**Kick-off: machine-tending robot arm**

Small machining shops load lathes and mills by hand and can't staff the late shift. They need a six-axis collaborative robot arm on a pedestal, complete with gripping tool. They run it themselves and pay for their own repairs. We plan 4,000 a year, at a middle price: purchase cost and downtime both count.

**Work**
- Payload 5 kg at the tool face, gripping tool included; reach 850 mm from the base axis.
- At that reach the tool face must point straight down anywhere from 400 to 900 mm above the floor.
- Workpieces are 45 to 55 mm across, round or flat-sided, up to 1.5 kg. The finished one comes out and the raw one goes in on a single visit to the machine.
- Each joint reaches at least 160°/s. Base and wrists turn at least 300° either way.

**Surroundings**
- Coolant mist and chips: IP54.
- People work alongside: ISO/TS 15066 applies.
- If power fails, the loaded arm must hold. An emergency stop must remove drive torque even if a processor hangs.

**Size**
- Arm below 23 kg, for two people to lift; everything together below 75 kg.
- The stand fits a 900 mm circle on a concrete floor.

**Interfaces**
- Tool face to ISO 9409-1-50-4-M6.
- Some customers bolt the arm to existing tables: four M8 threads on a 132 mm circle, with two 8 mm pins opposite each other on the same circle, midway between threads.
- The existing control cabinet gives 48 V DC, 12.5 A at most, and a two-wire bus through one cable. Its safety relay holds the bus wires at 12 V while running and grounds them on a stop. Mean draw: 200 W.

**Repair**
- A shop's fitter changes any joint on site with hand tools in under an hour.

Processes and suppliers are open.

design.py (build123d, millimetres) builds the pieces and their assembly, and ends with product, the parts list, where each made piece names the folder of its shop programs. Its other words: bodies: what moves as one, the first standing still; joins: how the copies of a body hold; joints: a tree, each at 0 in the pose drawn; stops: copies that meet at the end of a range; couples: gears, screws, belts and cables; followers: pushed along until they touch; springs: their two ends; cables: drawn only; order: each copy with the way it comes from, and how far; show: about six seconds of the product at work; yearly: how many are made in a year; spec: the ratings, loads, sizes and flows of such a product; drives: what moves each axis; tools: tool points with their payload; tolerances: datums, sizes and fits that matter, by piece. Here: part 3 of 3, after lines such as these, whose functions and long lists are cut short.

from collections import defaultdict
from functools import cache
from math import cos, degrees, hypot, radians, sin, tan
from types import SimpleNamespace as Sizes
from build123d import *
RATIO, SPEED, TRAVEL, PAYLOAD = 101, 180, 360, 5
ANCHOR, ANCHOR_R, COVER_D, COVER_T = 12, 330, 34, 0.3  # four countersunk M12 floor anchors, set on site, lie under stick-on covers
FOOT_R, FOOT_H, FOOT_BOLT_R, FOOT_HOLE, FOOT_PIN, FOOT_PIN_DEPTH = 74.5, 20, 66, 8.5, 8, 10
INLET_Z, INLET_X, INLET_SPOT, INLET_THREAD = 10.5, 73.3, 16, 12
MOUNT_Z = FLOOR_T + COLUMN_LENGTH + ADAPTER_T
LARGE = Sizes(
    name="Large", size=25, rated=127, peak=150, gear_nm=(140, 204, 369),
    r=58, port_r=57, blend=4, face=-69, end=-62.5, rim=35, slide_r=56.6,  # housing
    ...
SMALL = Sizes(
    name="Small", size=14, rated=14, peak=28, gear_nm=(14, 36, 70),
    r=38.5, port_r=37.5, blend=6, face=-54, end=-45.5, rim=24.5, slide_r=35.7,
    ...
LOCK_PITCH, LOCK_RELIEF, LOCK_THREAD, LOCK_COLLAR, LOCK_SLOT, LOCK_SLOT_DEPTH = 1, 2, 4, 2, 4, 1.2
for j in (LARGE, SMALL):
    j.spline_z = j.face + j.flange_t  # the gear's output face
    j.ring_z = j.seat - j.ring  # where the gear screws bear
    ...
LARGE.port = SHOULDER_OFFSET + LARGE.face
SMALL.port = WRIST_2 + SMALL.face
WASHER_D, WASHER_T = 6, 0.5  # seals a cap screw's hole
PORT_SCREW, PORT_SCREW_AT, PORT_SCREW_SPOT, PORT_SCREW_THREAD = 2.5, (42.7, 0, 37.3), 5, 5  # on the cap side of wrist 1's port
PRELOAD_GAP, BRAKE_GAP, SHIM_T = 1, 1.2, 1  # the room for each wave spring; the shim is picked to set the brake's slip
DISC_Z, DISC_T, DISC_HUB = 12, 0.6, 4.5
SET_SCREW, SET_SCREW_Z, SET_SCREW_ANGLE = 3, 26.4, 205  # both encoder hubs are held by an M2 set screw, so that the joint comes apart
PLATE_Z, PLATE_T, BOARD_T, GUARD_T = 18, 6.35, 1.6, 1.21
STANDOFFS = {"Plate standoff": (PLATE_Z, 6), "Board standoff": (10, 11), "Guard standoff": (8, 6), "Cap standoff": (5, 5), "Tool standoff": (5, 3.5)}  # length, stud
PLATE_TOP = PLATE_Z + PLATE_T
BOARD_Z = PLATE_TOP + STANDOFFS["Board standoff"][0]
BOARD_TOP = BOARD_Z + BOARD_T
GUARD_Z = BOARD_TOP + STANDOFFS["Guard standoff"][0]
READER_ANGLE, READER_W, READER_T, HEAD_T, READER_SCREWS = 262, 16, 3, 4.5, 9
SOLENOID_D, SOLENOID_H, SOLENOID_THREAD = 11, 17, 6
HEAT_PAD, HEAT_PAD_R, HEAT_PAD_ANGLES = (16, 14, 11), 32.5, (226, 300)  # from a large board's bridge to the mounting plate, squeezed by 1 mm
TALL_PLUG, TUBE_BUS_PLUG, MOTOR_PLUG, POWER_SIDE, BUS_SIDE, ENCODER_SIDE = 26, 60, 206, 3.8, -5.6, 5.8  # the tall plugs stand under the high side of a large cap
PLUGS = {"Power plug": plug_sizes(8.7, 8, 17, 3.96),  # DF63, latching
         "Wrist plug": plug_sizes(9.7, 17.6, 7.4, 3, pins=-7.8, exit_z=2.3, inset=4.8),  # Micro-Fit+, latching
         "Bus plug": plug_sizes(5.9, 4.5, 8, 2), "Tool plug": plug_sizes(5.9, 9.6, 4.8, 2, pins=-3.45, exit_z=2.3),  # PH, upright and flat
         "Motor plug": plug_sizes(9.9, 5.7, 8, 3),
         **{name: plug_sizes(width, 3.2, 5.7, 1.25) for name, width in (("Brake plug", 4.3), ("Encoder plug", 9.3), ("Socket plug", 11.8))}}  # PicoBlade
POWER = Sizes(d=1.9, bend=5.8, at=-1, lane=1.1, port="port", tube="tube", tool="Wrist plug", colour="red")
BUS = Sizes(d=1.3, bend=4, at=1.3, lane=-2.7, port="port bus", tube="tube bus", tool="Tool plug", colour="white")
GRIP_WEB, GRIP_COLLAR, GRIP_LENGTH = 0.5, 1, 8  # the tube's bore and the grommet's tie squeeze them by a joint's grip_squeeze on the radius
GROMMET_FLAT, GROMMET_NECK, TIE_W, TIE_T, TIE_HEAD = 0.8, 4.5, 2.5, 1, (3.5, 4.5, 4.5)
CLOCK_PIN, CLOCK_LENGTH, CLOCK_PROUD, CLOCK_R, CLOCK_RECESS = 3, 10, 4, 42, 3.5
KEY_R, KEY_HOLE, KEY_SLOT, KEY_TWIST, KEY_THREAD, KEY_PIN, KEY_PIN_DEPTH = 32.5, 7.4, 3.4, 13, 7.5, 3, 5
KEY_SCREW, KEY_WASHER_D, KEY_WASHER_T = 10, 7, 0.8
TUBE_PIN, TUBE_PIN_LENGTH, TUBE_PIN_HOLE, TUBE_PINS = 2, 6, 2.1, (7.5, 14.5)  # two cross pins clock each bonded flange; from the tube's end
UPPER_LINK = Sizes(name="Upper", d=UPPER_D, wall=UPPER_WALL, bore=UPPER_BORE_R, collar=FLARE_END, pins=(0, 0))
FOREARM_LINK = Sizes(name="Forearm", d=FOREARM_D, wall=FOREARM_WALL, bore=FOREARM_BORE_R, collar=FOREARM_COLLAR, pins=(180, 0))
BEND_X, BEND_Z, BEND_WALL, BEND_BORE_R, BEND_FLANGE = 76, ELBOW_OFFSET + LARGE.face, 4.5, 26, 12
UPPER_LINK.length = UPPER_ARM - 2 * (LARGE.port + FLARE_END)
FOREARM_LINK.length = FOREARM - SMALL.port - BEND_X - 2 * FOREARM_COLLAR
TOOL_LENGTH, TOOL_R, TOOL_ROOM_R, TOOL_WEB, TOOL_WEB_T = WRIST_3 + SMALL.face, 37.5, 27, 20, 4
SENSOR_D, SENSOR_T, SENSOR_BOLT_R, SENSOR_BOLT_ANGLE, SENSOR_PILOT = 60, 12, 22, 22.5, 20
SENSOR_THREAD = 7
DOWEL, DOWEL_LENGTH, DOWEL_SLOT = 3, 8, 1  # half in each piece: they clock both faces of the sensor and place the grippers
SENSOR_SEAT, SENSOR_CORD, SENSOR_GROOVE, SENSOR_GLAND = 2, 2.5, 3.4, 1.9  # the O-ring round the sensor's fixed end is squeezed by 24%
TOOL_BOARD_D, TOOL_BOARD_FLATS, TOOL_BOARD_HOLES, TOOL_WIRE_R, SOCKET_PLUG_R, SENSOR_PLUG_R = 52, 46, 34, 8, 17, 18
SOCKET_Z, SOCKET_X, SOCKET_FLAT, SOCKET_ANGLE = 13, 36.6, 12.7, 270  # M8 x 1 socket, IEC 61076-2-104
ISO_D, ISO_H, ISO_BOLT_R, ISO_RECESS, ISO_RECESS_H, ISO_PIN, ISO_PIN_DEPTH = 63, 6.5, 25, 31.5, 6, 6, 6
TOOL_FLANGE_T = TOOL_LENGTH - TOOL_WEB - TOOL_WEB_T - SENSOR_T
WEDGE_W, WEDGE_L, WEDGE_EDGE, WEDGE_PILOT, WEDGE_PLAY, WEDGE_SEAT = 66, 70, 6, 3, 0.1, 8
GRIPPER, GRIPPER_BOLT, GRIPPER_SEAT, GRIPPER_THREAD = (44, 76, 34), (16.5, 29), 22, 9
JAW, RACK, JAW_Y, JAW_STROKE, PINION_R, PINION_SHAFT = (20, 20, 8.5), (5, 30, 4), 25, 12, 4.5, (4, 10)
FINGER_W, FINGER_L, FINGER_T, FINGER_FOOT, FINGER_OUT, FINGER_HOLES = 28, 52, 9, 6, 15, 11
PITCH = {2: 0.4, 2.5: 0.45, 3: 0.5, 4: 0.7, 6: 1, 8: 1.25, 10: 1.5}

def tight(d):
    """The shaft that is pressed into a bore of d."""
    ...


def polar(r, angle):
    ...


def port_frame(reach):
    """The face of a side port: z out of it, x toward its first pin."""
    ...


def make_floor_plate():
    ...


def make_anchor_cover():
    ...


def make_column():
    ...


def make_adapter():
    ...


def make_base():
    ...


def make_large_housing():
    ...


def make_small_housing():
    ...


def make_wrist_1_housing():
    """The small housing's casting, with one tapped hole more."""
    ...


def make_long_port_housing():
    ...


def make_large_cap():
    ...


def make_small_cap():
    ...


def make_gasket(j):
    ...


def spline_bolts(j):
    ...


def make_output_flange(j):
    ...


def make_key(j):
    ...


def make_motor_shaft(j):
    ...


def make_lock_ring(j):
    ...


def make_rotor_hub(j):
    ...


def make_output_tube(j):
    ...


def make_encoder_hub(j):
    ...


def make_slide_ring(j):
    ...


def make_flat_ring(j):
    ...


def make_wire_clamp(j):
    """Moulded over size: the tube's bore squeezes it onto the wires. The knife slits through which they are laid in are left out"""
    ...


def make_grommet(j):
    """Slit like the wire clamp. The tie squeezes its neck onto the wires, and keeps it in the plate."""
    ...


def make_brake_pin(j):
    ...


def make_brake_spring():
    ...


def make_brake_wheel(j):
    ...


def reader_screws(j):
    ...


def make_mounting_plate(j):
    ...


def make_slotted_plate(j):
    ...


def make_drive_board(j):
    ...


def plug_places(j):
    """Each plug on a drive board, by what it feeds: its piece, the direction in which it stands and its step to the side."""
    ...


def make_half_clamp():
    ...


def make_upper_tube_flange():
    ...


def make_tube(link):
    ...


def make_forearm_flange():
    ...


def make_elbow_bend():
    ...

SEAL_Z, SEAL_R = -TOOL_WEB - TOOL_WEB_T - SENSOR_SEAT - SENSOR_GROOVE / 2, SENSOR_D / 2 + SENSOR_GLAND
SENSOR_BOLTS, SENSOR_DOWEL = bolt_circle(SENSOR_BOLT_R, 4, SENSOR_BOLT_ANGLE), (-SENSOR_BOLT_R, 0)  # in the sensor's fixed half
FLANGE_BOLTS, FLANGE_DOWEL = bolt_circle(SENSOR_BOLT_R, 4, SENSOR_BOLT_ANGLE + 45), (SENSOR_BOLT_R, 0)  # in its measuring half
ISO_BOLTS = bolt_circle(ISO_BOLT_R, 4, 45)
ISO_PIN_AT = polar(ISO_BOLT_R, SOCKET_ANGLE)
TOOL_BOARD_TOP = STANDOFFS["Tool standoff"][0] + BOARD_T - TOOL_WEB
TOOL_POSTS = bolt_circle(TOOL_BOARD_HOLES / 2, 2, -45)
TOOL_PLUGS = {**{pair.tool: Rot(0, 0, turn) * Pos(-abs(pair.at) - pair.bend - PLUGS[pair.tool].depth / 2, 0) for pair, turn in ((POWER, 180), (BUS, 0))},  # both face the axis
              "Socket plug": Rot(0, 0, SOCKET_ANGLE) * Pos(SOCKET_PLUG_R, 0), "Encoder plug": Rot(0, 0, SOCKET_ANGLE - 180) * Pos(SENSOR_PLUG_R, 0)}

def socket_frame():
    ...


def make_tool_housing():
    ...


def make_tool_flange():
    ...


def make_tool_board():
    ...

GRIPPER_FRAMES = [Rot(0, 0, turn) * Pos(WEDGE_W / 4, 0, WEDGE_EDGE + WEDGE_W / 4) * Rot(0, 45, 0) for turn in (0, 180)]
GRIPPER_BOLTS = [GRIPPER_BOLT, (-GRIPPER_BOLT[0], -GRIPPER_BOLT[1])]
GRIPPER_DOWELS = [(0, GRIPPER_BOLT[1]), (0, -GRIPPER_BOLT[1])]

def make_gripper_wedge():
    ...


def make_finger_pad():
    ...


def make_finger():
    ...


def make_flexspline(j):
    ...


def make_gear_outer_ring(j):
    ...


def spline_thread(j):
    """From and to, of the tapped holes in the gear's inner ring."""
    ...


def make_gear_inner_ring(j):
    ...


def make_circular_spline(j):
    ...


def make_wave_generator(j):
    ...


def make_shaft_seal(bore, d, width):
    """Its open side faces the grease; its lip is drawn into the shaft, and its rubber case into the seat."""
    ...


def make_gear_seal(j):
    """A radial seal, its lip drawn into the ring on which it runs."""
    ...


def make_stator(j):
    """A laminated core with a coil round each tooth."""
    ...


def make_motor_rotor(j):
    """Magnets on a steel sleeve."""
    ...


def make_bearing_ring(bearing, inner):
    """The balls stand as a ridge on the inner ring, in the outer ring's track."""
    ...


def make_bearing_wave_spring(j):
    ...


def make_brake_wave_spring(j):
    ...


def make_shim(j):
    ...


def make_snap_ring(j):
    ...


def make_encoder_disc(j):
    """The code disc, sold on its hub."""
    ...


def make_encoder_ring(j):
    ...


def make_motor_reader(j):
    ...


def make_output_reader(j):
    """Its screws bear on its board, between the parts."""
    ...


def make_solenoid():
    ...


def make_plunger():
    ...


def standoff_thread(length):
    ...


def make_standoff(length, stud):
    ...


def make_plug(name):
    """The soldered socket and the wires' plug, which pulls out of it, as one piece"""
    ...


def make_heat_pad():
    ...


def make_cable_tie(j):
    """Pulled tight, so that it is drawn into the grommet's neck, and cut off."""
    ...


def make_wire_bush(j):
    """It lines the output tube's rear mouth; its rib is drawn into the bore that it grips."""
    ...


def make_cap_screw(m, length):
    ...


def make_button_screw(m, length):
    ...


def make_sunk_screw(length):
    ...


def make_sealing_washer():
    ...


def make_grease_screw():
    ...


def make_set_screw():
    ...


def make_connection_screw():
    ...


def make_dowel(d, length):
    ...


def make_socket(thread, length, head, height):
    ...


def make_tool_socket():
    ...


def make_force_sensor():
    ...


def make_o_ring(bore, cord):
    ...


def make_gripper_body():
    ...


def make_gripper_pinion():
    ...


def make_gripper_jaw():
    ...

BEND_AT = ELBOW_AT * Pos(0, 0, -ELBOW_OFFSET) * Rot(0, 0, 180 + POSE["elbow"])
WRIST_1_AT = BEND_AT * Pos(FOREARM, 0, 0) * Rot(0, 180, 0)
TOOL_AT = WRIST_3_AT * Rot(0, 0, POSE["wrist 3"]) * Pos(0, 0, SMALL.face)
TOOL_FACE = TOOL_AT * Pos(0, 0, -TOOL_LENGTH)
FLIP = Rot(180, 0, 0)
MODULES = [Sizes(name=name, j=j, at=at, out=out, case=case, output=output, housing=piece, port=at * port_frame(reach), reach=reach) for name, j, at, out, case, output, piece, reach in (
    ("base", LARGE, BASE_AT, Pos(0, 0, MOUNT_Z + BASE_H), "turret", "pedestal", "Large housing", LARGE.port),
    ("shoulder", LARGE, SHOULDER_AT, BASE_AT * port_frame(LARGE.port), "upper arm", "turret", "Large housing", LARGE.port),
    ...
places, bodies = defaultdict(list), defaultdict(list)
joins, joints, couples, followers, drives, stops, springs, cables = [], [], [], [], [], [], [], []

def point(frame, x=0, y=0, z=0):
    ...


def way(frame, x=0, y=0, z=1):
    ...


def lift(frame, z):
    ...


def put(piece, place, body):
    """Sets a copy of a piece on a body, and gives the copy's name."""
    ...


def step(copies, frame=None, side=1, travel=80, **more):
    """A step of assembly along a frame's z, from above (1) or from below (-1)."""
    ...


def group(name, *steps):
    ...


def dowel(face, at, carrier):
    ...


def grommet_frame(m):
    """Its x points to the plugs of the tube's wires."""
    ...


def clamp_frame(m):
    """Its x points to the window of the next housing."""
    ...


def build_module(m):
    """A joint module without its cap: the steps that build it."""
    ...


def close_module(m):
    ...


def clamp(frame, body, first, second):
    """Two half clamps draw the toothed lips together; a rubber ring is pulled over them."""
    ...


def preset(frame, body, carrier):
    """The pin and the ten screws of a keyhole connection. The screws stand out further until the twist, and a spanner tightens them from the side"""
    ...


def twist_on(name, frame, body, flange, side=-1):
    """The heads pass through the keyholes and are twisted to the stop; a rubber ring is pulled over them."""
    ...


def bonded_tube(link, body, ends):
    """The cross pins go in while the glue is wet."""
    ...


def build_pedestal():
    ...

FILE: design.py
def build_tool():
    body, board_at = "tool", lift(TOOL_AT, 5 - TOOL_WEB)
    shell, flange = put("Tool housing", TOOL_AT, body), put("Tool flange", TOOL_FACE, body)
    sensor = put("Force sensor", lift(TOOL_FACE, TOOL_FLANGE_T), body)
    seal = put("Sensor O-ring", lift(TOOL_AT, SEAL_Z), body)
    board, plugs = put("Tool board", board_at, body), [put(piece, lift(board_at, BOARD_T) * at, body) for piece, at in TOOL_PLUGS.items()]
    joins.extend([plug, board, "solder"] for plug in plugs)
    joins.append([seal, shell, "press"])  # it lies in its groove, squeezed between the groove's floor and the sensor
    return group("tool", step(shell), step(seal, TOOL_AT, -1), step(dowel(lift(TOOL_AT, -TOOL_WEB - TOOL_WEB_T), SENSOR_DOWEL, shell), TOOL_AT, -1), step(sensor, TOOL_AT, -1),
                 step([put("Sensor screw", TOOL_AT * Pos(x, y, -TOOL_WEB), body) for x, y in SENSOR_BOLTS], TOOL_AT),
                 group("tool flange", step(flange), step(dowel(lift(TOOL_FACE, TOOL_FLANGE_T), FLANGE_DOWEL, flange), TOOL_AT)), step("@tool flange", TOOL_AT, -1),
                 step([put("Sensor screw", TOOL_FACE * Pos(x, y, LARGE.head_z) * FLIP, body) for x, y in FLANGE_BOLTS], TOOL_AT, -1),
                 step(put("Tool socket", TOOL_AT * socket_frame(), body), TOOL_AT * socket_frame()),
                 step([put("Tool standoff", TOOL_AT * Pos(x, y, -TOOL_WEB), body) for x, y in TOOL_POSTS], TOOL_AT),
                 group("tool board", step(board), step(plugs, TOOL_AT)), step("@tool board", TOOL_AT),
                 step([put("Board screw", board_at * Pos(x, y, BOARD_T), body) for x, y in TOOL_POSTS], TOOL_AT), *preset(TOOL_AT, body, shell))


def build_grippers():
    at = TOOL_FACE * FLIP
    wedge, pin = put("Gripper wedge", at, "tool"), put("Tool pin", TOOL_FACE * Pos(*ISO_PIN_AT, -ISO_PIN_DEPTH), "tool")
    joins.append([pin, wedge, "press"])
    dowels = [step([dowel(at * frame, p, wedge) for p in GRIPPER_DOWELS], at * frame) for frame in GRIPPER_FRAMES]
    steps = [group("wedge", step(wedge), step(pin, at, -1), *dowels), step("@wedge", at), step([put("Tool screw", at * Pos(x, y, WEDGE_SEAT), "tool") for x, y in ISO_BOLTS], at)]
    for name, frame in zip(("gripper 1", "gripper 2"), GRIPPER_FRAMES):
        seat = at * frame
        case, jaws, fingers, screws = put("Gripper body", seat, "tool"), [], [], []
        pinion_at = lift(seat, GRIPPER[2] + 0.5 - JAW[2])
        pinion = put("Gripper pinion", pinion_at, name)
        joints.append({"name": name, "type": "hinge", "on": "tool", "moves": name, "at": point(pinion_at, z=-RACK[2]), "axis": way(seat, z=-1), "range": [0, round(degrees(JAW_STROKE / PINION_R), 1)]})
        for joint, turn in ((f"{name} near jaw", 0), (f"{name} far jaw", 180)):
            jaw_at = seat * Rot(0, 0, turn) * Pos(0, JAW_Y, GRIPPER[2] + 0.5)
            jaws.append(put("Gripper jaw", jaw_at, joint))
            finger, pad = put("Finger", jaw_at, joint), put("Finger pad", jaw_at, joint)
            joins.append([pad, finger, "glue"])
            fingers += [group(f"{joint} finger", step(finger), step(pad, jaw_at * Rot(90, 0, 0), 1, 20)), step(f"@{joint} finger", seat)]
            screws += [put("Short screw", jaw_at * Pos(side * FINGER_HOLES / 2, 0, FINGER_FOOT), joint) for side in (1, -1)]
            joints.append({"name": joint, "type": "slide", "on": "tool", "moves": joint, "at": point(jaw_at), "axis": way(jaw_at, 0, -1, 0), "range": [0, JAW_STROKE]})
            couples.append({"follows": joint, "drive": name, "ratio": radians(PINION_R), "between": [jaws[-1], pinion], "unit": True})
        drives.append({"joint": name, "by": [case, pinion], "rated": 1.3, "peak": 1.8, "speed": 300, "brake": True})
        steps += [step([case, pinion, *jaws], seat), step([put("Gripper screw", seat * Pos(x, y, GRIPPER_SEAT), "tool") for x, y in GRIPPER_BOLTS], seat), *fingers, step(screws, seat)]
    return steps


def build_robot():
    """The order has no steps for the wires, the grease or the thread lock on all screws but the caps'"""
    base, shoulder, elbow, *wrists = MODULES
    order = build_pedestal()
    for m, carrier in ((base, "Base-1"), (shoulder, "Large housing-1")):
        order += [group(m.name, *build_module(m)), step(f"@{m.name}", m.out), *clamp(m.out, m.output, m.flange, carrier)]
    elbow_module = group(elbow.name, *build_module(elbow))
    upper, ends = bonded_tube(UPPER_LINK, "upper arm", (shoulder.port, elbow.port))
    order += [upper, step("@Upper tube", shoulder.port), *clamp(shoulder.port, "upper arm", ends[0], shoulder.shell)]
    order += [elbow_module, step("@elbow", elbow.port, -1), *clamp(elbow.port, "upper arm", ends[1], elbow.shell)]
    bend, bend_port = put("Elbow bend", BEND_AT, "forearm"), BEND_AT * port_frame(BEND_X)
    order += [step(bend, elbow.out, -1), *clamp(elbow.out, "forearm", elbow.flange, bend), *preset(bend_port, "forearm", bend)]
    forearm, ends = bonded_tube(FOREARM_LINK, "forearm", (bend_port, wrists[0].port))
    order += [forearm, *twist_on("Forearm tube", bend_port, "forearm", ends[0], 1)]
    flange = ends[1]
    for m in wrists:
        order += [group(m.name, *build_module(m), *preset(m.port, m.case, m.shell)), *twist_on(m.name, m.port, m.case, flange)]
        flange = m.flange
    order += [build_tool(), *twist_on("tool", TOOL_AT, "tool", flange), step(put("Port screw", WRIST_1_AT * Pos(*PORT_SCREW_AT), "forearm"), WRIST_1_AT, 1, 20)]
    return order + [s for m in MODULES for s in close_module(m)] + build_grippers()


ORDER = build_robot()


# ================================================================ Wiring
# The leads come finished and tested. A large tube passes its plugs; a wrist's leads are threaded with their crimped contacts,
# which then latch into the plugs' housings, and unlatch for a change. Grommet and board pass these housings.
# Between wire clamp and grommet they lie 3 mm slack, of which a full turn takes up 0.6; outside these grips they lie still.
# The wires are drawn without their slack and their two turns of twist
def station(body, frame, x, y, z, dx, dz, pitch=0):
    """A place that wires pass side by side along the frame's y; with a pitch, each on its own pole of a plug."""
    return Sizes(body=body, at=Vector(point(frame, x, y, z)), way=Vector(way(frame, dx, 0, dz)), side=Vector(way(frame, 0, 1, 0)), pitch=pitch)


def backward(stations):
    return [Sizes(**{**vars(s), "way": -s.way}) for s in reversed(stations)]


def twist(a, b):
    """Between two places on one straight run the wires turn about each other."""
    angle = a.side.get_signed_angle(b.side, a.way)
    return [Sizes(**{**vars(a if t < 0.5 else b), "at": a.at + (b.at - a.at) * t, "side": a.side.rotate(Axis((0, 0, 0), a.way), angle * t)}) for t in (0.25, 0.5, 0.75)]


def plug_of(m, use):
    """A plug's sizes, the frame in whose x it stands, and its step to the side."""
    piece, angle, y = plug_places(m.j)[use]
    return PLUGS[piece], m.at * Rot(0, 0, angle), y


def flat_exit(j, p):
    """Radius and height at which the wires leave a flat plug."""
    return j.plug_r - p.inset + p.depth / 2, BOARD_TOP + p.exit_z


def over_edge(m, use):
    """Out of a plug, over the board's edge and down."""
    j, (p, frame, y) = m.j, plug_of(m, use)
    top, span = BOARD_TOP + p.height, j.drop_r - j.plug_r
    if p.exit_z:
        r, z = flat_exit(j, p)
        run = [(r, z, 1, 0), (r + POWER.bend, z - POWER.bend, 0, -1)]
    else:
        run = [(j.plug_r, top, 0, 1), (j.plug_r + span / 2, top + span / 2, 1, 0), (j.drop_r, top, 0, -1)]
    return [station(m.case, frame, x, y, z, dx, dz, p.pitch) for x, z, dx, dz in run]


def out_of_port(m, pair):
    """From a port's plug through the window and the channel to the port's axis."""
    j, face, (p, *_) = m.j, m.j.port - GRIP_COLLAR, plug_of(m, pair.port)
    above = [] if p.exit_z else [(j.drop_r, pair.lane, min(j.window[2] + 7, BOARD_Z + p.height - 7), 0, -1)]
    run = [*above, (face - pair.bend, pair.lane, j.window[1] - 4, 0, -1), (face - pair.bend, pair.lane / 4, pair.at + pair.bend, 0, -1), (face, 0, pair.at, 1, 0)]
    return over_edge(m, pair.port) + [station(m.case, m.at, *place) for place in run]


def into_link(m, pair):
    """On into the tube of an arm, where the pairs lie further apart."""
    return out_of_port(m, pair) + [station(m.case, m.at, m.reach + 20, 0, 2 * pair.at, 1, 0)]


def to_grommet(m, pair):
    """From a plug over the slotted plate, through the grommet and the tube's rear bush."""
    j, (p, frame, y) = m.j, plug_of(m, pair.tube)
    top = BOARD_TOP + p.height
    crest = max(top, GUARD_Z + GUARD_T + GRIP_COLLAR) + pair.bend
    if p.exit_z:
        r, z = flat_exit(j, p)
        rise = [(r, z, 1, 0), (r + (crest - z) / 2, (crest + z) / 2, 0, 1), (r, crest, -1, 0)]
    else:
        rise = [(j.plug_r, top, 0, 1), (j.plug_r + top - crest, crest, -1, 0)]
    fall = [(pair.at + pair.bend, crest, -1, 0), (pair.at, crest - pair.bend, 0, -1), (pair.at, PLATE_TOP, 0, -1)]
    return [station(m.case, frame, x, y, z, dx, dz, p.pitch) for x, z, dx, dz in rise] + [station(m.case, grommet_frame(m), x, 0, z, dx, dz) for x, z, dx, dz in fall]


def down_the_tube(m, pair, onward):
    """From a plug to the stations beyond the wire clamp. In the tube the pair winds to its holes in the clamp, and turns over if the next plug asks it."""
    rear, front = grommet_frame(m), clamp_frame(m)
    wind, over = (rear.inverse() * front).orientation.Z, 180 * (onward[0].side.dot(Vector(way(front, 0, 1, 0))) < 0)
    run, length = to_grommet(m, pair), PLATE_TOP - m.j.face - GRIP_LENGTH
    for t in (k / 6 for k in range(1, 7)):
        frame = rear * Rot(0, 0, wind * t) * Pos(pair.at * (1.5 if t < 1 else 1), 0, PLATE_TOP - length * t) * Rot(0, 0, over * t * (-1 if wind > 0 else 1))
        run.append(station(m.case if t < 0.5 else m.output, frame, 0, 0, 0, 0, -1, (pair.d + 0.2) * (t < 1)))
    leaving = station(m.output, frame, 0, 0, -GRIP_LENGTH - GRIP_COLLAR, 0, -1)
    return run + [leaving] + [s for s in onward if (s.at - leaving.at).length > 0.1]


def cable(d, colour, stations, lane=0, pole=0):
    cables.append({"d": d, "finish": f"{colour} plastic", "through": [
        [s.body, [round(v, 2) for v in s.at + s.side * (pole * s.pitch if s.pitch else lane)], [round(v, 3) for v in s.way]] for s in stations]})


def joined(start, end):
    return start + twist(start[-1], backward(end)[0]) + backward(end)


def wire_module(m):
    j, top = m.j, BOARD_TOP + PLUGS["Brake plug"].height
    frame, bend = m.at * Rot(0, 0, MOTOR_PLUG), 3.3 * j.lead
    for phase, colour in ((-1, "red"), (0, "white"), (1, "black")):
        cable(j.lead, colour, over_edge(m, "motor") + [station(m.case, frame, j.drop_r, 0, 1.6 + bend, 0, -1), station(m.case, frame, j.drop_r - bend, 0, 1.6, -1, 0),
                                                       station(m.case, frame, j.stator_d / 2 - 2.4, 0, 1.6, -1, 0)], 1.9 * phase, phase)
    for use, z in (("motor encoder", PLATE_Z - HEAD_T / 2), ("output encoder", PLATE_TOP + READER_T / 2)):
        _, frame, y = plug_of(m, use)
        cable(1, "grey", over_edge(m, use) + [station(m.case, frame, j.drop_r, y, z + 4, 0, -1), station(m.case, frame, j.drop_r - 4, y, z, -1, 0), station(m.case, frame, j.reader[1], y, z, -1, 0)])
    plug, coil = Vector(polar(j.plug_r, j.brake_plug)), Vector(polar(j.pin_r, j.pin_angle))
    frame, span = m.at * Plane(plug, x_dir=coil - plug, z_dir=(0, 0, 1)).location, (coil - plug).length - 3.5
    cable(1.2, "blue", [station(m.case, frame, 0, 0, top, 0, 1), station(m.case, frame, span / 2, 0, top + span / 2, 1, 0), station(m.case, frame, span, 0, PLATE_TOP + SOLENOID_H, 0, -1)])


def wire_runs(pair):
    """The seven leads of one pair, from the base socket to the tool board."""
    base, shoulder, elbow, first, second, third = MODULES
    foot, turn, p = Pos(-pair.at, 0, MOUNT_Z + INLET_Z - pair.at), BEND_AT * Pos(-pair.at, 0, -pair.at), PLUGS[pair.tool]
    inlet = [station("pedestal", foot, 0, 0, 45, 0, -1), station("pedestal", foot, 45, 0, 0, 1, 0), station("pedestal", foot, INLET_X - 9 + pair.at, 0, 0, 1, 0)]
    bend = [station("forearm", turn, 0, 0, 45, 0, -1), station("forearm", turn, 45, 0, 0, 1, 0)]
    plug = lift(TOOL_AT, TOOL_BOARD_TOP + p.exit_z) * TOOL_PLUGS[pair.tool] * Pos(p.depth / 2, 0)
    tool = [station("tool", plug, pair.bend, 0, pair.bend, 0, -1), station("tool", plug, 0, 0, 0, -1, 0, p.pitch)]
    return [down_the_tube(base, pair, inlet), down_the_tube(shoulder, pair, backward(out_of_port(base, pair))), joined(into_link(shoulder, pair), into_link(elbow, pair)),
            down_the_tube(elbow, pair, bend + backward(into_link(first, pair))), down_the_tube(first, pair, backward(out_of_port(second, pair))),
            down_the_tube(second, pair, backward(out_of_port(third, pair))), down_the_tube(third, pair, tool)]

def wire_robot():
    """Red and black for 48 V, white and black for the bus."""
    for pair in (POWER, BUS):
        for run in wire_runs(pair):
            for colour, pole in ((pair.colour, 0.5), ("black", -0.5)):
                cable(pair.d, colour, run, pole * (pair.d + GRIP_WEB), pole)
    for m in MODULES:
        wire_module(m)
    frame = TOOL_AT * Rot(0, 0, SOCKET_ANGLE)
    top, under, bend = TOOL_BOARD_TOP + PLUGS["Socket plug"].height, 0.8 - TOOL_WEB, 3.6
    to_sensor = [(-SENSOR_PLUG_R, top, 0, 1), (-SENSOR_PLUG_R - bend, top + bend, -1, 0), (-SENSOR_PLUG_R - 2 * bend, top, 0, -1), (-SENSOR_PLUG_R - 2 * bend, under + bend, 0, -1),
                 (-SENSOR_PLUG_R - bend, under, 1, 0), (-bend - 1, under, 1, 0), (0, -TOOL_WEB - TOOL_WEB_T, 0, -1)]
    to_socket = [(SOCKET_PLUG_R, top, 0, 1), (SOCKET_PLUG_R + bend, top + bend, 1, 0), (SOCKET_PLUG_R + 2 * bend, top, 0, -1), (SOCKET_X - 8, 1 - SOCKET_Z, 1, 0)]
    for run in (to_sensor, to_socket):
        cable(1, "grey", [station("tool", frame, x, 0, z, dx, dz) for x, z, dx, dz in run])
    for seat in (TOOL_FACE * FLIP * g * Rot(0, 0, side) for g, side in zip(GRIPPER_FRAMES, (90, -90))):  # the grippers' leads, without their M8 plug
        cable(2.5, "grey", [station("tool", frame, SOCKET_X + 6, 0, -SOCKET_Z, 1, 0), station("tool", frame, SOCKET_X + 14, 0, -SOCKET_Z - 8, 0, -1),
                            station("tool", seat, GRIPPER[1] / 2 + 8, 0, 2, 0, 1), station("tool", seat, GRIPPER[1] / 2, 0, 10, -1, 0)])


wire_robot()


# ================================================================ Assembly
def copies(name, piece):
    return [place * piece for place in places[name]]


if __name__ == "__main__":
    assembly = Compound(children=[
        *copies("Floor plate", make_floor_plate()),  # Floor plate
        *copies("Anchor cover", make_anchor_cover()),  # Anchor cover
        *copies("Column", make_column()),  # Column
        *copies("Adapter", make_adapter()),  # Adapter
        *copies("Base", make_base()),  # Base
        *copies("Large housing", make_large_housing()),  # Large housing
        *copies("Small housing", make_small_housing()),  # Small housing
        *copies("Wrist 1 housing", make_wrist_1_housing()),  # Wrist 1 housing
        *copies("Long port housing", make_long_port_housing()),  # Long port housing
        *copies("Large cap", make_large_cap()),  # Large cap
        *copies("Small cap", make_small_cap()),  # Small cap
        *copies("Upper tube", make_tube(UPPER_LINK)),  # Upper tube
        *copies("Upper tube flange", make_upper_tube_flange()),  # Upper tube flange
        *copies("Half clamp", make_half_clamp()),  # Half clamp
        *copies("Elbow bend", make_elbow_bend()),  # Elbow bend
        *copies("Forearm tube", make_tube(FOREARM_LINK)),  # Forearm tube
        *copies("Forearm tube flange", make_forearm_flange()),  # Forearm tube flange
        *copies("Large cap gasket", make_gasket(LARGE)),  # Large cap gasket
        *copies("Large flat ring", make_flat_ring(LARGE)),  # Large flat ring
        *copies("Large slide ring", make_slide_ring(LARGE)),  # Large slide ring
        *copies("Large output flange", make_output_flange(LARGE)),  # Large output flange
        *copies("Large motor shaft", make_motor_shaft(LARGE)),  # Large motor shaft
        *copies("Large rotor hub", make_rotor_hub(LARGE)),  # Large rotor hub
        *copies("Large output tube", make_output_tube(LARGE)),  # Large output tube
        *copies("Large brake wheel", make_brake_wheel(LARGE)),  # Large brake wheel
        *copies("Large brake pin", make_brake_pin(LARGE)),  # Large brake pin
        *copies("Large encoder hub", make_encoder_hub(LARGE)),  # Large encoder hub
        *copies("Large mounting plate", make_mounting_plate(LARGE)),  # Large mounting plate
        *copies("Large slotted plate", make_slotted_plate(LARGE)),  # Large slotted plate
        *copies("Large drive board", make_drive_board(LARGE)),  # Large drive board
        *copies("Large lock ring", make_lock_ring(LARGE)),  # Large lock ring
        *copies("Large wire clamp", make_wire_clamp(LARGE)),  # Large wire clamp
        *copies("Large grommet", make_grommet(LARGE)),  # Large grommet
        *copies("Large flexspline", make_flexspline(LARGE)),  # Large flexspline
        *copies("Large circular spline", make_circular_spline(LARGE)),  # Large circular spline
        *copies("Large wave generator", make_wave_generator(LARGE)),  # Large wave generator
        *copies("Large gear seal", make_gear_seal(LARGE)),  # Large gear seal
        *copies("Large brim O-ring", make_o_ring(LARGE.brim_ring, LARGE.cord)),  # Large brim O-ring
        *copies("Large spline O-ring", make_o_ring(LARGE.spline_ring, LARGE.cord)),  # Large spline O-ring
        *copies("Large shaft seal", make_shaft_seal(*LARGE.shaft_seal)),  # Large shaft seal
        *copies("Large tube seal", make_shaft_seal(*LARGE.tube_seal)),  # Large tube seal
        *copies("Large shaft key", make_key(LARGE)),  # Large shaft key
        *copies("Large crossed roller outer ring", make_gear_outer_ring(LARGE)),  # Large crossed roller outer ring
        *copies("Large crossed roller inner ring", make_gear_inner_ring(LARGE)),  # Large crossed roller inner ring
        *copies("Large motor stator", make_stator(LARGE)),  # Large motor stator
        *copies("Large motor rotor", make_motor_rotor(LARGE)),  # Large motor rotor
        *copies("Large shaft bearing inner ring", make_bearing_ring(LARGE.bearing, True)),  # Large shaft bearing inner ring
        *copies("Large shaft bearing outer ring", make_bearing_ring(LARGE.bearing, False)),  # Large shaft bearing outer ring
        *copies("Large tube bearing inner ring", make_bearing_ring(LARGE.tube_bearing, True)),  # Large tube bearing inner ring
        *copies("Large tube bearing outer ring", make_bearing_ring(LARGE.tube_bearing, False)),  # Large tube bearing outer ring
        *copies("Large bearing wave spring", make_bearing_wave_spring(LARGE)),  # Large bearing wave spring
        *copies("Large brake wave spring", make_brake_wave_spring(LARGE)),  # Large brake wave spring
        *copies("Large brake shim", make_shim(LARGE)),  # Large brake shim
        *copies("Large snap ring", make_snap_ring(LARGE)),  # Large snap ring
        *copies("Large motor encoder disc", make_encoder_disc(LARGE)),  # Large motor encoder disc
        *copies("Large motor encoder head", make_motor_reader(LARGE)),  # Large motor encoder head
        *copies("Large output encoder ring", make_encoder_ring(LARGE)),  # Large output encoder ring
        *copies("Large output encoder reader", make_output_reader(LARGE)),  # Large output encoder reader
        *copies("Large cable tie", make_cable_tie(LARGE)),  # Large cable tie
        *copies("Large wire bush", make_wire_bush(LARGE)),  # Large wire bush
        *copies("Large gear screw", make_cap_screw(LARGE.m, LARGE.screw)),  # Large gear screw
        *copies("Small cap gasket", make_gasket(SMALL)),  # Small cap gasket
        *copies("Small flat ring", make_flat_ring(SMALL)),  # Small flat ring
        *copies("Small slide ring", make_slide_ring(SMALL)),  # Small slide ring
        *copies("Small output flange", make_output_flange(SMALL)),  # Small output flange
        *copies("Small motor shaft", make_motor_shaft(SMALL)),  # Small motor shaft
        *copies("Small rotor hub", make_rotor_hub(SMALL)),  # Small rotor hub
        *copies("Small output tube", make_output_tube(SMALL)),  # Small output tube
        *copies("Small brake wheel", make_brake_wheel(SMALL)),  # Small brake wheel
        *copies("Small brake pin", make_brake_pin(SMALL)),  # Small brake pin
        *copies("Small encoder hub", make_encoder_hub(SMALL)),  # Small encoder hub
        *copies("Small mounting plate", make_mounting_plate(SMALL)),  # Small mounting plate
        *copies("Small slotted plate", make_slotted_plate(SMALL)),  # Small slotted plate
        *copies("Small drive board", make_drive_board(SMALL)),  # Small drive board
        *copies("Small lock ring", make_lock_ring(SMALL)),  # Small lock ring
        *copies("Small wire clamp", make_wire_clamp(SMALL)),  # Small wire clamp
        *copies("Small grommet", make_grommet(SMALL)),  # Small grommet
        *copies("Small flexspline", make_flexspline(SMALL)),  # Small flexspline
        *copies("Small circular spline", make_circular_spline(SMALL)),  # Small circular spline
        *copies("Small wave generator", make_wave_generator(SMALL)),  # Small wave generator
        *copies("Small gear seal", make_gear_seal(SMALL)),  # Small gear seal
        *copies("Small brim O-ring", make_o_ring(SMALL.brim_ring, SMALL.cord)),  # Small brim O-ring
        *copies("Small spline O-ring", make_o_ring(SMALL.spline_ring, SMALL.cord)),  # Small spline O-ring
        *copies("Small shaft seal", make_shaft_seal(*SMALL.shaft_seal)),  # Small shaft seal
        *copies("Small tube seal", make_shaft_seal(*SMALL.tube_seal)),  # Small tube seal
        *copies("Small shaft key", make_key(SMALL)),  # Small shaft key
        *copies("Small crossed roller outer ring", make_gear_outer_ring(SMALL)),  # Small crossed roller outer ring
        *copies("Small crossed roller inner ring", make_gear_inner_ring(SMALL)),  # Small crossed roller inner ring
        *copies("Small motor stator", make_stator(SMALL)),  # Small motor stator
        *copies("Small motor rotor", make_motor_rotor(SMALL)),  # Small motor rotor
        *copies("Small shaft bearing inner ring", make_bearing_ring(SMALL.bearing, True)),  # Small shaft bearing inner ring
        *copies("Small shaft bearing outer ring", make_bearing_ring(SMALL.bearing, False)),  # Small shaft bearing outer ring
        *copies("Small tube bearing inner ring", make_bearing_ring(SMALL.tube_bearing, True)),  # Small tube bearing inner ring
        *copies("Small tube bearing outer ring", make_bearing_ring(SMALL.tube_bearing, False)),  # Small tube bearing outer ring
        *copies("Small bearing wave spring", make_bearing_wave_spring(SMALL)),  # Small bearing wave spring
        *copies("Small brake wave spring", make_brake_wave_spring(SMALL)),  # Small brake wave spring
        *copies("Small brake shim", make_shim(SMALL)),  # Small brake shim
        *copies("Small snap ring", make_snap_ring(SMALL)),  # Small snap ring
        *copies("Small motor encoder disc", make_encoder_disc(SMALL)),  # Small motor encoder disc
        *copies("Small motor encoder head", make_motor_reader(SMALL)),  # Small motor encoder head
        *copies("Small output encoder ring", make_encoder_ring(SMALL)),  # Small output encoder ring
        *copies("Small output encoder reader", make_output_reader(SMALL)),  # Small output encoder reader
        *copies("Small cable tie", make_cable_tie(SMALL)),  # Small cable tie
        *copies("Small wire bush", make_wire_bush(SMALL)),  # Small wire bush
        *copies("Small gear screw", make_cap_screw(SMALL.m, SMALL.screw)),  # Small gear screw
        *copies("Brake spring", make_brake_spring()),  # Brake spring
        *copies("Brake solenoid", make_solenoid()),  # Brake solenoid
        *copies("Solenoid plunger", make_plunger()),  # Solenoid plunger
        *copies("Plate standoff", make_standoff(*STANDOFFS["Plate standoff"])),  # Plate standoff
        *copies("Board standoff", make_standoff(*STANDOFFS["Board standoff"])),  # Board standoff
        *copies("Guard standoff", make_standoff(*STANDOFFS["Guard standoff"])),  # Guard standoff
        *copies("Cap standoff", make_standoff(*STANDOFFS["Cap standoff"])),  # Cap standoff
        *copies("Tool standoff", make_standoff(*STANDOFFS["Tool standoff"])),  # Tool standoff
        *copies("Heat pad", make_heat_pad()),  # Heat pad
        *copies("Power plug", make_plug("Power plug")),  # Power plug
        *copies("Wrist plug", make_plug("Wrist plug")),  # Wrist plug
        *copies("Bus plug", make_plug("Bus plug")),  # Bus plug
        *copies("Motor plug", make_plug("Motor plug")),  # Motor plug
        *copies("Brake plug", make_plug("Brake plug")),  # Brake plug
        *copies("Encoder plug", make_plug("Encoder plug")),  # Encoder plug
        *copies("Tool plug", make_plug("Tool plug")),  # Tool plug
        *copies("Socket plug", make_plug("Socket plug")),  # Socket plug
        *copies("Tool housing", make_tool_housing()),  # Tool housing
        *copies("Force sensor", make_force_sensor()),  # Force sensor
        *copies("Sensor O-ring", make_o_ring(SENSOR_D, SENSOR_CORD)),  # Sensor O-ring
        *copies("Tool flange", make_tool_flange()),  # Tool flange
        *copies("Tool board", make_tool_board()),  # Tool board
        *copies("Tool socket", make_tool_socket()),  # Tool socket
        *copies("Base socket", make_socket(INLET_THREAD, 9, 15, 3)),  # Base socket
        *copies("Gripper wedge", make_gripper_wedge()),  # Gripper wedge
        *copies("Gripper body", make_gripper_body()),  # Gripper body
        *copies("Gripper pinion", make_gripper_pinion()),  # Gripper pinion
        *copies("Gripper jaw", make_gripper_jaw()),  # Gripper jaw
        *copies("Finger", make_finger()),  # Finger
        *copies("Finger pad", make_finger_pad()),  # Finger pad
        *copies("Connection screw", make_connection_screw()),  # Connection screw
        *copies("Short screw", make_cap_screw(4, 12)),  # Short screw
        *copies("Sensor screw", make_cap_screw(4, 10)),  # Sensor screw
        *copies("Gripper screw", make_cap_screw(4, 30)),  # Gripper screw
        *copies("Encoder screw", make_cap_screw(2, 12)),  # Encoder screw
        *copies("Tool screw", make_cap_screw(6, 16)),  # Tool screw
        *copies("Base screw", make_cap_screw(8, 35)),  # Base screw
        *copies("Column screw", make_cap_screw(10, 30)),  # Column screw
        *copies("Floor screw", make_sunk_screw(30)),  # Floor screw
        *copies("Cap screw", make_button_screw(3, 6)),  # Cap screw
        *copies("Sealing washer", make_sealing_washer()),  # Sealing washer
        *copies("Board screw", make_button_screw(3, 5)),  # Board screw
        *copies("Grease screw", make_grease_screw()),  # Grease screw
        *copies("Set screw", make_set_screw()),  # Set screw
        *copies("Port screw", make_button_screw(PORT_SCREW, 4)),  # Port screw
        *copies("Base pin", make_dowel(FOOT_PIN, 20)),  # Base pin
        *copies("Tool pin", make_dowel(ISO_PIN, 12)),  # Tool pin
        *copies("Stop pin", make_dowel(KEY_PIN, 8)),  # Stop pin
        *copies("Clocking pin", make_dowel(CLOCK_PIN, CLOCK_LENGTH)),  # Clocking pin
        *copies("Tube pin", make_dowel(TUBE_PIN, TUBE_PIN_LENGTH)),  # Tube pin
        *copies("Dowel", make_dowel(DOWEL, DOWEL_LENGTH)),  # Dowel
    ])


# ================================================================ Product
def made(name, material, finish, **more):
    return {name: {"folder": name.lower().replace(" ", "_"), "material": material, "finish": finish, **more}}


def bought(name, what, material, finish, grams, **more):
    return {name: {"bought": what, "material": material, "finish": finish, "grams": grams, **more}}


def thread(d, start, end, at=(0, 0), male=False, pitch=None):
    return {"male": male, "d": d, "pitch": pitch or PITCH[d], "from": [*at, start], "to": [*at, end]}


GREY, SILVER, BLUE = "#a3a4a5 paint", "#cfcfcf paint", "#9fd6f5 plastic"
DIE_CAST, WROUGHT, STEEL, GEAR_STEEL = "aluminium A380", "aluminium 6061-T6", "steel C45", "alloy steel 42CrMo4"
GRIPPER_UNIT = "electric parallel gripper 24 V 0.6 A, 140 N a jaw, 2 x 12 mm: gear motor with encoder and spring-applied holding brake, rack and pinion"
SOLENOID_UNIT = "tubular push solenoid 11 x 17, 48 V pulse, 1.5 W holding, 3 mm stroke"


def sealed_bearing(name, size, bore, d, width):
    what, grams = f"sealed ball bearing {size}-2RS, {bore} x {d} x {width}", {"6800": 5, "6802": 7, "6803": 8, "6805": 22}[size]
    return {**bought(f"{name} inner ring", what, "bearing steel 100Cr6", "steel", grams / 2), **bought(f"{name} outer ring", what, "bearing steel 100Cr6", "steel", grams / 2)}


def lock_thread(j, male=False):
    return [thread(j.lock_d, j.boss_z, j.boss_z + LOCK_THREAD, male=male, pitch=LOCK_PITCH)]


def module_pieces(j):
    n = j.name
    lasting, repeated, momentary = j.gear_nm
    gear = (f"strain wave reducer, hat type, high torque, size {j.size}, ratio 100, {lasting} N m lasting, {repeated} repeated, {momentary} momentary, "
            "with crossed roller bearing, O-rings and keyed H6 bore")
    motor = f"frameless servo motor {j.stator_d} x {j.stack}, 48 V, {j.motor_nm} N m at {j.motor_amps} A, 3100 rpm"
    disc_screw = [[0, r, (DISC_T + DISC_HUB) / 2] for r in (j.hub_r, j.hub_r - SET_SCREW)]
    flexspline, outer, inner, spline, cam, seal = j.gear_grams
    spring_d, strip, free = j.brake_spring
    return {
        **made(f"{n} housing", DIE_CAST, GREY, threads=lock_thread(j)), **made(f"{n} cap", "PC-ABS", BLUE), **made(f"{n} cap gasket", "foam", "black rubber"),
        **made(f"{n} flat ring", "rubber NBR", "black rubber"), **made(f"{n} slide ring", "PTFE", "#555555 plastic"),
        **made(f"{n} output flange", STEEL, "nickel"), **made(f"{n} motor shaft", STEEL, "steel"), **made(f"{n} rotor hub", STEEL, "steel"),
        **made(f"{n} output tube", STEEL, "steel"), **made(f"{n} brake wheel", STEEL, "blackened steel"), **made(f"{n} encoder hub", WROUGHT, "aluminium"),
        **made(f"{n} mounting plate", WROUGHT, "aluminium"), **made(f"{n} slotted plate", "aluminium 5052-H32", "aluminium"), **made(f"{n} drive board", "FR4", "#16305a plastic"),
        **made(f"{n} brake pin", "bolt steel 23MnB4", "steel"), **made(f"{n} lock ring", "free-cutting steel 11SMnPb30", "steel", threads=lock_thread(j, male=True)),
        **made(f"{n} wire clamp", "rubber NBR", "black rubber"), **made(f"{n} grommet", "rubber NBR", "black rubber"),
        **bought(f"{n} flexspline", gear, GEAR_STEEL, "steel", flexspline), **bought(f"{n} circular spline", gear, GEAR_STEEL, "steel", spline),
        **bought(f"{n} wave generator", gear, GEAR_STEEL, "steel", cam), **bought(f"{n} gear seal", gear, "rubber NBR", "black rubber", seal),
        **bought(f"{n} brim O-ring", gear, "rubber NBR", "black rubber", 0.2), **bought(f"{n} spline O-ring", gear, "rubber NBR", "black rubber", 0.1),
        **bought(f"{n} shaft seal", "radial shaft seal {} x {} x {}".format(*j.shaft_seal), "rubber NBR", "black rubber", j.shaft_seal[0] / 10),
        **bought(f"{n} tube seal", "radial shaft seal {} x {} x {}".format(*j.tube_seal), "rubber NBR", "black rubber", j.tube_seal[0] / 10),
        **bought(f"{n} shaft key", "parallel key DIN 6885 A {0} x {0} x {1}".format(*j.key), STEEL, "steel", round(j.key[0] ** 2 * j.key[1] / 140, 1)),
        **bought(f"{n} crossed roller outer ring", gear, "bearing steel 100Cr6", "steel", outer),
        **bought(f"{n} crossed roller inner ring", gear, "bearing steel 100Cr6", "steel", inner, threads=[thread(j.m, *spline_thread(j), at) for at in spline_bolts(j)]),
        **bought(f"{n} motor stator", motor, "electrical steel M270-35A", "copper", j.motor_grams[0]), **bought(f"{n} motor rotor", motor, "steel", "blackened steel", j.motor_grams[1]),
        **sealed_bearing(f"{n} shaft bearing", *j.bearing), **sealed_bearing(f"{n} tube bearing", *j.tube_bearing),
        **bought(f"{n} bearing wave spring", f"wave spring washer for a {j.bearing[2]} mm bearing, free height {j.bearing_spring[2]}", "spring steel", "blackened steel", round(j.bearing[2] / 55, 1), flexible=True),
        **bought(f"{n} brake wave spring", f"wave spring washer {j.wheel_seat} x {spring_d} x {strip}, free height {free}: the brake slips at {j.brake_nm} N m", "spring steel", "blackened steel",
                 round(strip * (spring_d ** 2 - j.wheel_seat ** 2) / 165, 1), flexible=True),
        **bought(f"{n} brake shim", f"shim ring DIN 988 {j.wheel_seat} x {j.shim_d} x {SHIM_T}", "spring steel", "steel", round(SHIM_T * (j.shim_d ** 2 - j.wheel_seat ** 2) / 165, 1)),
        **bought(f"{n} snap ring", f"circlip DIN 471 {j.wheel_seat} x {j.clip[1]}", "spring steel", "blackened steel", j.wheel_seat / 5 - 3, flexible=True),
        **bought(f"{n} motor encoder disc", f"optical encoder code disc {j.disc_d} mm, on a hub for a set screw", "stainless steel 304", "chrome", round(j.disc_d ** 2 / 170),
                 threads=[{"male": False, "d": 2, "pitch": PITCH[2], "from": disc_screw[0], "to": disc_screw[1]}]),
        **bought(f"{n} motor encoder head", "reflective optical encoder read head 3.3 V", "PBT-GF30", "black plastic", 2, threads=[thread(2, HEAD_T, 0, at) for at in reader_screws(j)]),
        **bought(f"{n} output encoder ring", f"absolute encoder magnet ring {j.magnet_d} mm", "stainless steel 430", "#3a3330 plastic", 8),
        **bought(f"{n} output encoder reader", "magnetic absolute encoder reader 3.3 V, SPI", "FR4", "#1d6b3a plastic", 2),
        **bought(f"{n} cable tie", f"cable tie {TIE_W} x 100", "PA6", "black plastic", 0.2, flexible=True),
        **bought(f"{n} wire bush", f"ribbed rubber cable bush for a {j.tube_bore} mm bore", "rubber NBR", "black rubber", 0.2)}


def press_seats(j):
    """The ground seats of the wave generator and the rotor hub keep their interference over the whole band."""
    shaft = [[-tight(j.cam_seat) / 2, 0, j.spline_z + j.spline_t / 2], [-tight(j.hub_seat) / 2, 0, 0]]
    return {f"{j.name} motor shaft": {"general": "ISO 2768-mK", "features": [{"at": at, "size": "js5"} for at in shaft]},
            f"{j.name} rotor hub": {"general": "ISO 2768-mK", "features": [{"at": [-j.hub_seat / 2, 0, 0], "size": "JS6"}]}}


product = {
    "name": "Six-axis collaborative robot arm with dual gripper, on a pedestal",
    "yearly": 4000,
    "pieces": {
        **made("Floor plate", "mild steel S235", "#b4b2b2 paint"), **made("Column", "aluminium 6063-T6", "aluminium"), **made("Adapter", WROUGHT, "aluminium"),
        **made("Base", DIE_CAST, SILVER), **module_pieces(LARGE), **module_pieces(SMALL),
        **made("Long port housing", DIE_CAST, GREY, threads=lock_thread(SMALL)), **made("Wrist 1 housing", DIE_CAST, GREY, threads=lock_thread(SMALL)),
        **made("Half clamp", "aluminium 7075-T6", "aluminium"), **made("Elbow bend", "aluminium A356", GREY),
        **made("Upper tube", WROUGHT, "aluminium"), **made("Upper tube flange", WROUGHT, "aluminium"),
        **made("Forearm tube", WROUGHT, "aluminium"), **made("Forearm tube flange", WROUGHT, "aluminium"),
        **made("Brake spring", "spring steel", "steel"),
        **made("Tool housing", WROUGHT, "aluminium"), **made("Tool flange", WROUGHT, "aluminium"), **made("Tool board", "FR4", "#16305a plastic"),
        **made("Gripper wedge", WROUGHT, "#6f6f6f paint"), **made("Finger", WROUGHT, "#1c1c1c paint"), **made("Finger pad", "rubber NBR", "black rubber"),
        **bought("Anchor cover", f"self-adhesive screw cover {COVER_D} mm", "PVC", "#b4b2b2 plastic", 0.4),
        **bought("Heat pad", "self-adhesive thermal gap pad {} x {} x {}, 6 W/m K".format(*HEAT_PAD), "silicone", "#8d93a0 plastic", 8),
        **bought("Gripper body", GRIPPER_UNIT, WROUGHT, "#6f6f6f paint", 420), **bought("Gripper pinion", GRIPPER_UNIT, STEEL, "steel", 3),
        **bought("Gripper jaw", GRIPPER_UNIT, STEEL, "blackened steel", 28, threads=[thread(4, 0, 1 - JAW[2], (side * FINGER_HOLES / 2, 0)) for side in (1, -1)]),
        **bought("Force sensor", "six-axis force and torque sensor, 50 N, 10 N m, 3.3 V, SPI", "aluminium 7075-T6", "aluminium", 85,
                 threads=[thread(4, SENSOR_T, SENSOR_T - SENSOR_THREAD, at) for at in SENSOR_BOLTS] + [thread(4, 0, SENSOR_THREAD, at) for at in FLANGE_BOLTS]),
        "Sensor O-ring": {"bought": f"ORING {SENSOR_D}x{SENSOR_CORD}", "material": "rubber NBR", "finish": "black rubber"},
        **bought("Brake solenoid", SOLENOID_UNIT, "steel", "zinc steel", 10, threads=[thread(SOLENOID_THREAD, 0, -5, male=True)]),
        **bought("Solenoid plunger", SOLENOID_UNIT, "steel", "steel", 2),
        **{k: v for name, (length, stud) in STANDOFFS.items() for k, v in bought(
            name, f"hexagon standoff M3 x {length}, male-female, stud {stud}", "brass C360", "nickel", round(0.16 * length + 0.3, 1),
            threads=[thread(3, 0, -stud, male=True), thread(3, length, length - standoff_thread(length))]).items()},
        **bought("Power plug", "keyed, latching power plug and socket, crimp contacts, 2 poles, 15 A", "PA6", "#55585c plastic", 2),
        **bought("Wrist plug", "keyed, latching power plug and flat socket, crimp contacts, 2 poles, 12.5 A", "PA6", "#55585c plastic", 1),
        **bought("Bus plug", "keyed bus plug and socket, 2 poles, 2 mm", "PA6", "#2f9e63 plastic", 0.5),
        **bought("Motor plug", "keyed motor plug and socket, 3 poles, 15 A", "PA6", "#ece6d2 plastic", 2),
        **bought("Brake plug", "keyed plug and socket, 2 poles, 1.25 mm", "PA6", "#ece6d2 plastic", 0.2),
        **bought("Encoder plug", "keyed plug and socket, 6 poles, 1.25 mm", "PA6", "#ece6d2 plastic", 0.4),
        **bought("Tool plug", "keyed bus plug and flat socket, 2 poles, 2 mm", "PA6", "#2f9e63 plastic", 0.5),
        **bought("Socket plug", "keyed plug and socket, 8 poles, 1.25 mm", "PA6", "#ece6d2 plastic", 0.5),
        **bought("Base socket", "M12 power and data socket, 4 poles, 63 V 16 A", "brass CW617N", "black plastic", 14, threads=[thread(INLET_THREAD, 0, -9, male=True, pitch=1)]),
        **bought("Tool socket", "M8 socket, 8 poles, 30 V 1.5 A", "brass CW617N", "nickel", 6, threads=[thread(8, 0, -8, male=True, pitch=1)]),
        **bought("Sealing washer", f"self-retaining nylon sealing washer M3, {WASHER_D} x {WASHER_T}", "PA6", "black plastic", 0.02),
        **bought("Connection screw", f"hexagon screw M3x{KEY_SCREW}, 10.9, with captive hardened washer {KEY_WASHER_D} x {KEY_WASHER_T}", "steel", "stainless steel", 1,
                 threads=[thread(3, 0, KEY_WASHER_T - KEY_SCREW, male=True)]),
        **{name: {"bought": size, "finish": "blackened steel" if "gear" in name else "zinc steel"} for name, size in {
            "Large gear screw": "ISO4762 M4x30", "Small gear screw": "ISO4762 M3x20", "Short screw": "ISO4762 M4x12", "Sensor screw": "ISO4762 M4x10",
            "Gripper screw": "ISO4762 M4x30", "Encoder screw": "ISO4762 M2x12", "Tool screw": "ISO4762 M6x16", "Base screw": "ISO4762 M8x35",
            "Column screw": "ISO4762 M10x30", "Floor screw": "ISO10642 M10x30", "Cap screw": "ISO7380 M3x6", "Board screw": "ISO7380 M3x5", "Grease screw": "ISO4026 M3x4",
            "Base pin": "ISO2338 8x20", "Tool pin": "ISO2338 6x12", "Stop pin": "ISO2338 3x8", "Clocking pin": "ISO2338 3x10", "Tube pin": "ISO2338 2x6", "Dowel": "ISO2338 3x8",
            "Set screw": "ISO4026 M2x3", "Port screw": "ISO7380 M2.5x4"}.items()}},
    "bodies": bodies,
    "joins": joins,
    "joints": joints,
    "couples": couples,
    "followers": followers,
    "drives": drives,
    "stops": stops,
    "springs": springs,
    # The rated 5 kg include the 1.4 kg of wedge and grippers; here they are carried on top of these
    "tools": [{"on": "Tool flange-1", "at": point(TOOL_FACE), "payload_kg": PAYLOAD}],
    # Rails: 48 V from the control box (left out, with its mains, fuses, earth and braking resistor) at the base socket, on the red and black pair from board to board.
    #   The box limits it to 12.5 A, which every lead (1.3 mm2), plug (15 A, in the wrists 12.5 A) and drive board bears; the wrists and the tool ask 9.5 A at their peak.
    #   Each drive board makes 12 V 0.3 A for its gate drivers and 3.3 V 0.3 A for its processor, bus and encoders.
    #   The tool board, behind a 1 A fuse, makes 3.3 V 0.2 A for its processor and the force sensor, and 24 V for the tool socket, which a switch limits to 0.8 A.
    # Motors: a three-phase bridge of 100 V switches on the joint's own board (large 11 A lasting, 13 A peak; small 1.7 and 3 A); three leads to the motor plug.
    #   Its lasting ripple of 7.2 A (small 1.1) goes into polymer capacitors that bear 8.7 A (1.5), and ceramic ones beside them.
    # Brakes: two low-side switches in series on that board, one held by the processor and one by the run level; the blue twin lead to the solenoid.
    #   Without current the spring lifts the pin into the star wheel.
    # Encoders: the motor's optical head on the quadrature input, the output's magnetic reader on SPI; a grey six-core lead each.
    # Force sensor: SPI on the tool board, grey six-core lead.
    # Grippers: 24 V and one digital output each, from the tool socket. One moves at a time; their brakes keep the grip without current.
    # Bus: RS-485 on the white and black pair, from the base socket through all seven boards; Manchester coded, and coupled by capacitors.
    #   The box's safety relay holds both wires at 12 V, the run level, through 1 k each. No board can make that level.
    # Stop: the button is on the pendant; the box slows the arm, and its relay then grounds the run level. Within 10 ms, whatever the processors and the 48 V do,
    #   each drive board loses its gate drivers' supply and its brake's current; a broken or unplugged pair does the same. The contactors then cut the 48 V, which the
    #   dead bridges can't hold up (through their diodes the motors feed back 38.6 V at most), and under 41 V each 12 V converter shuts down as well.
    "cables": cables,
    "order": ORDER,
    "show": [{"move": {"gripper 1": 130}, "seconds": 0.5},
             {"move": {"shoulder": 15, "elbow": -35, "wrist 1": -20}, "seconds": 1},
             {"move": {"base": -100, "shoulder": 45, "elbow": -65, "wrist 1": -20, "wrist 2": -25}, "seconds": 1.5},
             {"move": {"wrist 2": 0, "wrist 3": 180, "gripper 2": 130}, "seconds": 1.2},
             {"move": {"gripper 1": 0}, "seconds": 0.4},
             {"move": {"base": 0, "shoulder": 0, "elbow": 0, "wrist 1": 0, "wrist 3": 0, "gripper 2": 0}, "seconds": 1.8}],
    # Sealing: the base is open underneath, and is closed by the flat face to which it is bolted.
    "spec": {"grams": 63700, "volts": 48, "watts": 200, "ip": 54, "mates": [["Tool flange-1", f"PCD {2 * ISO_BOLT_R}"], ["Base-1", f"PCD {2 * FOOT_BOLT_R}"]]},
    "tolerances": {**{piece: {"general": "ISO 2768-mK", "datums": [[ISO_BOLT_R, 0, 0], [ISO_RECESS / 2, 0, z]], "features": [{"at": [0, side * ISO_PIN_AT[1], 3], "size": "H7", "position": 0.025}]}
                      for piece, side, z in (("Tool flange", 1, 2), ("Gripper wedge", -1, -1.5))},
                   **press_seats(LARGE), **press_seats(SMALL)},
}
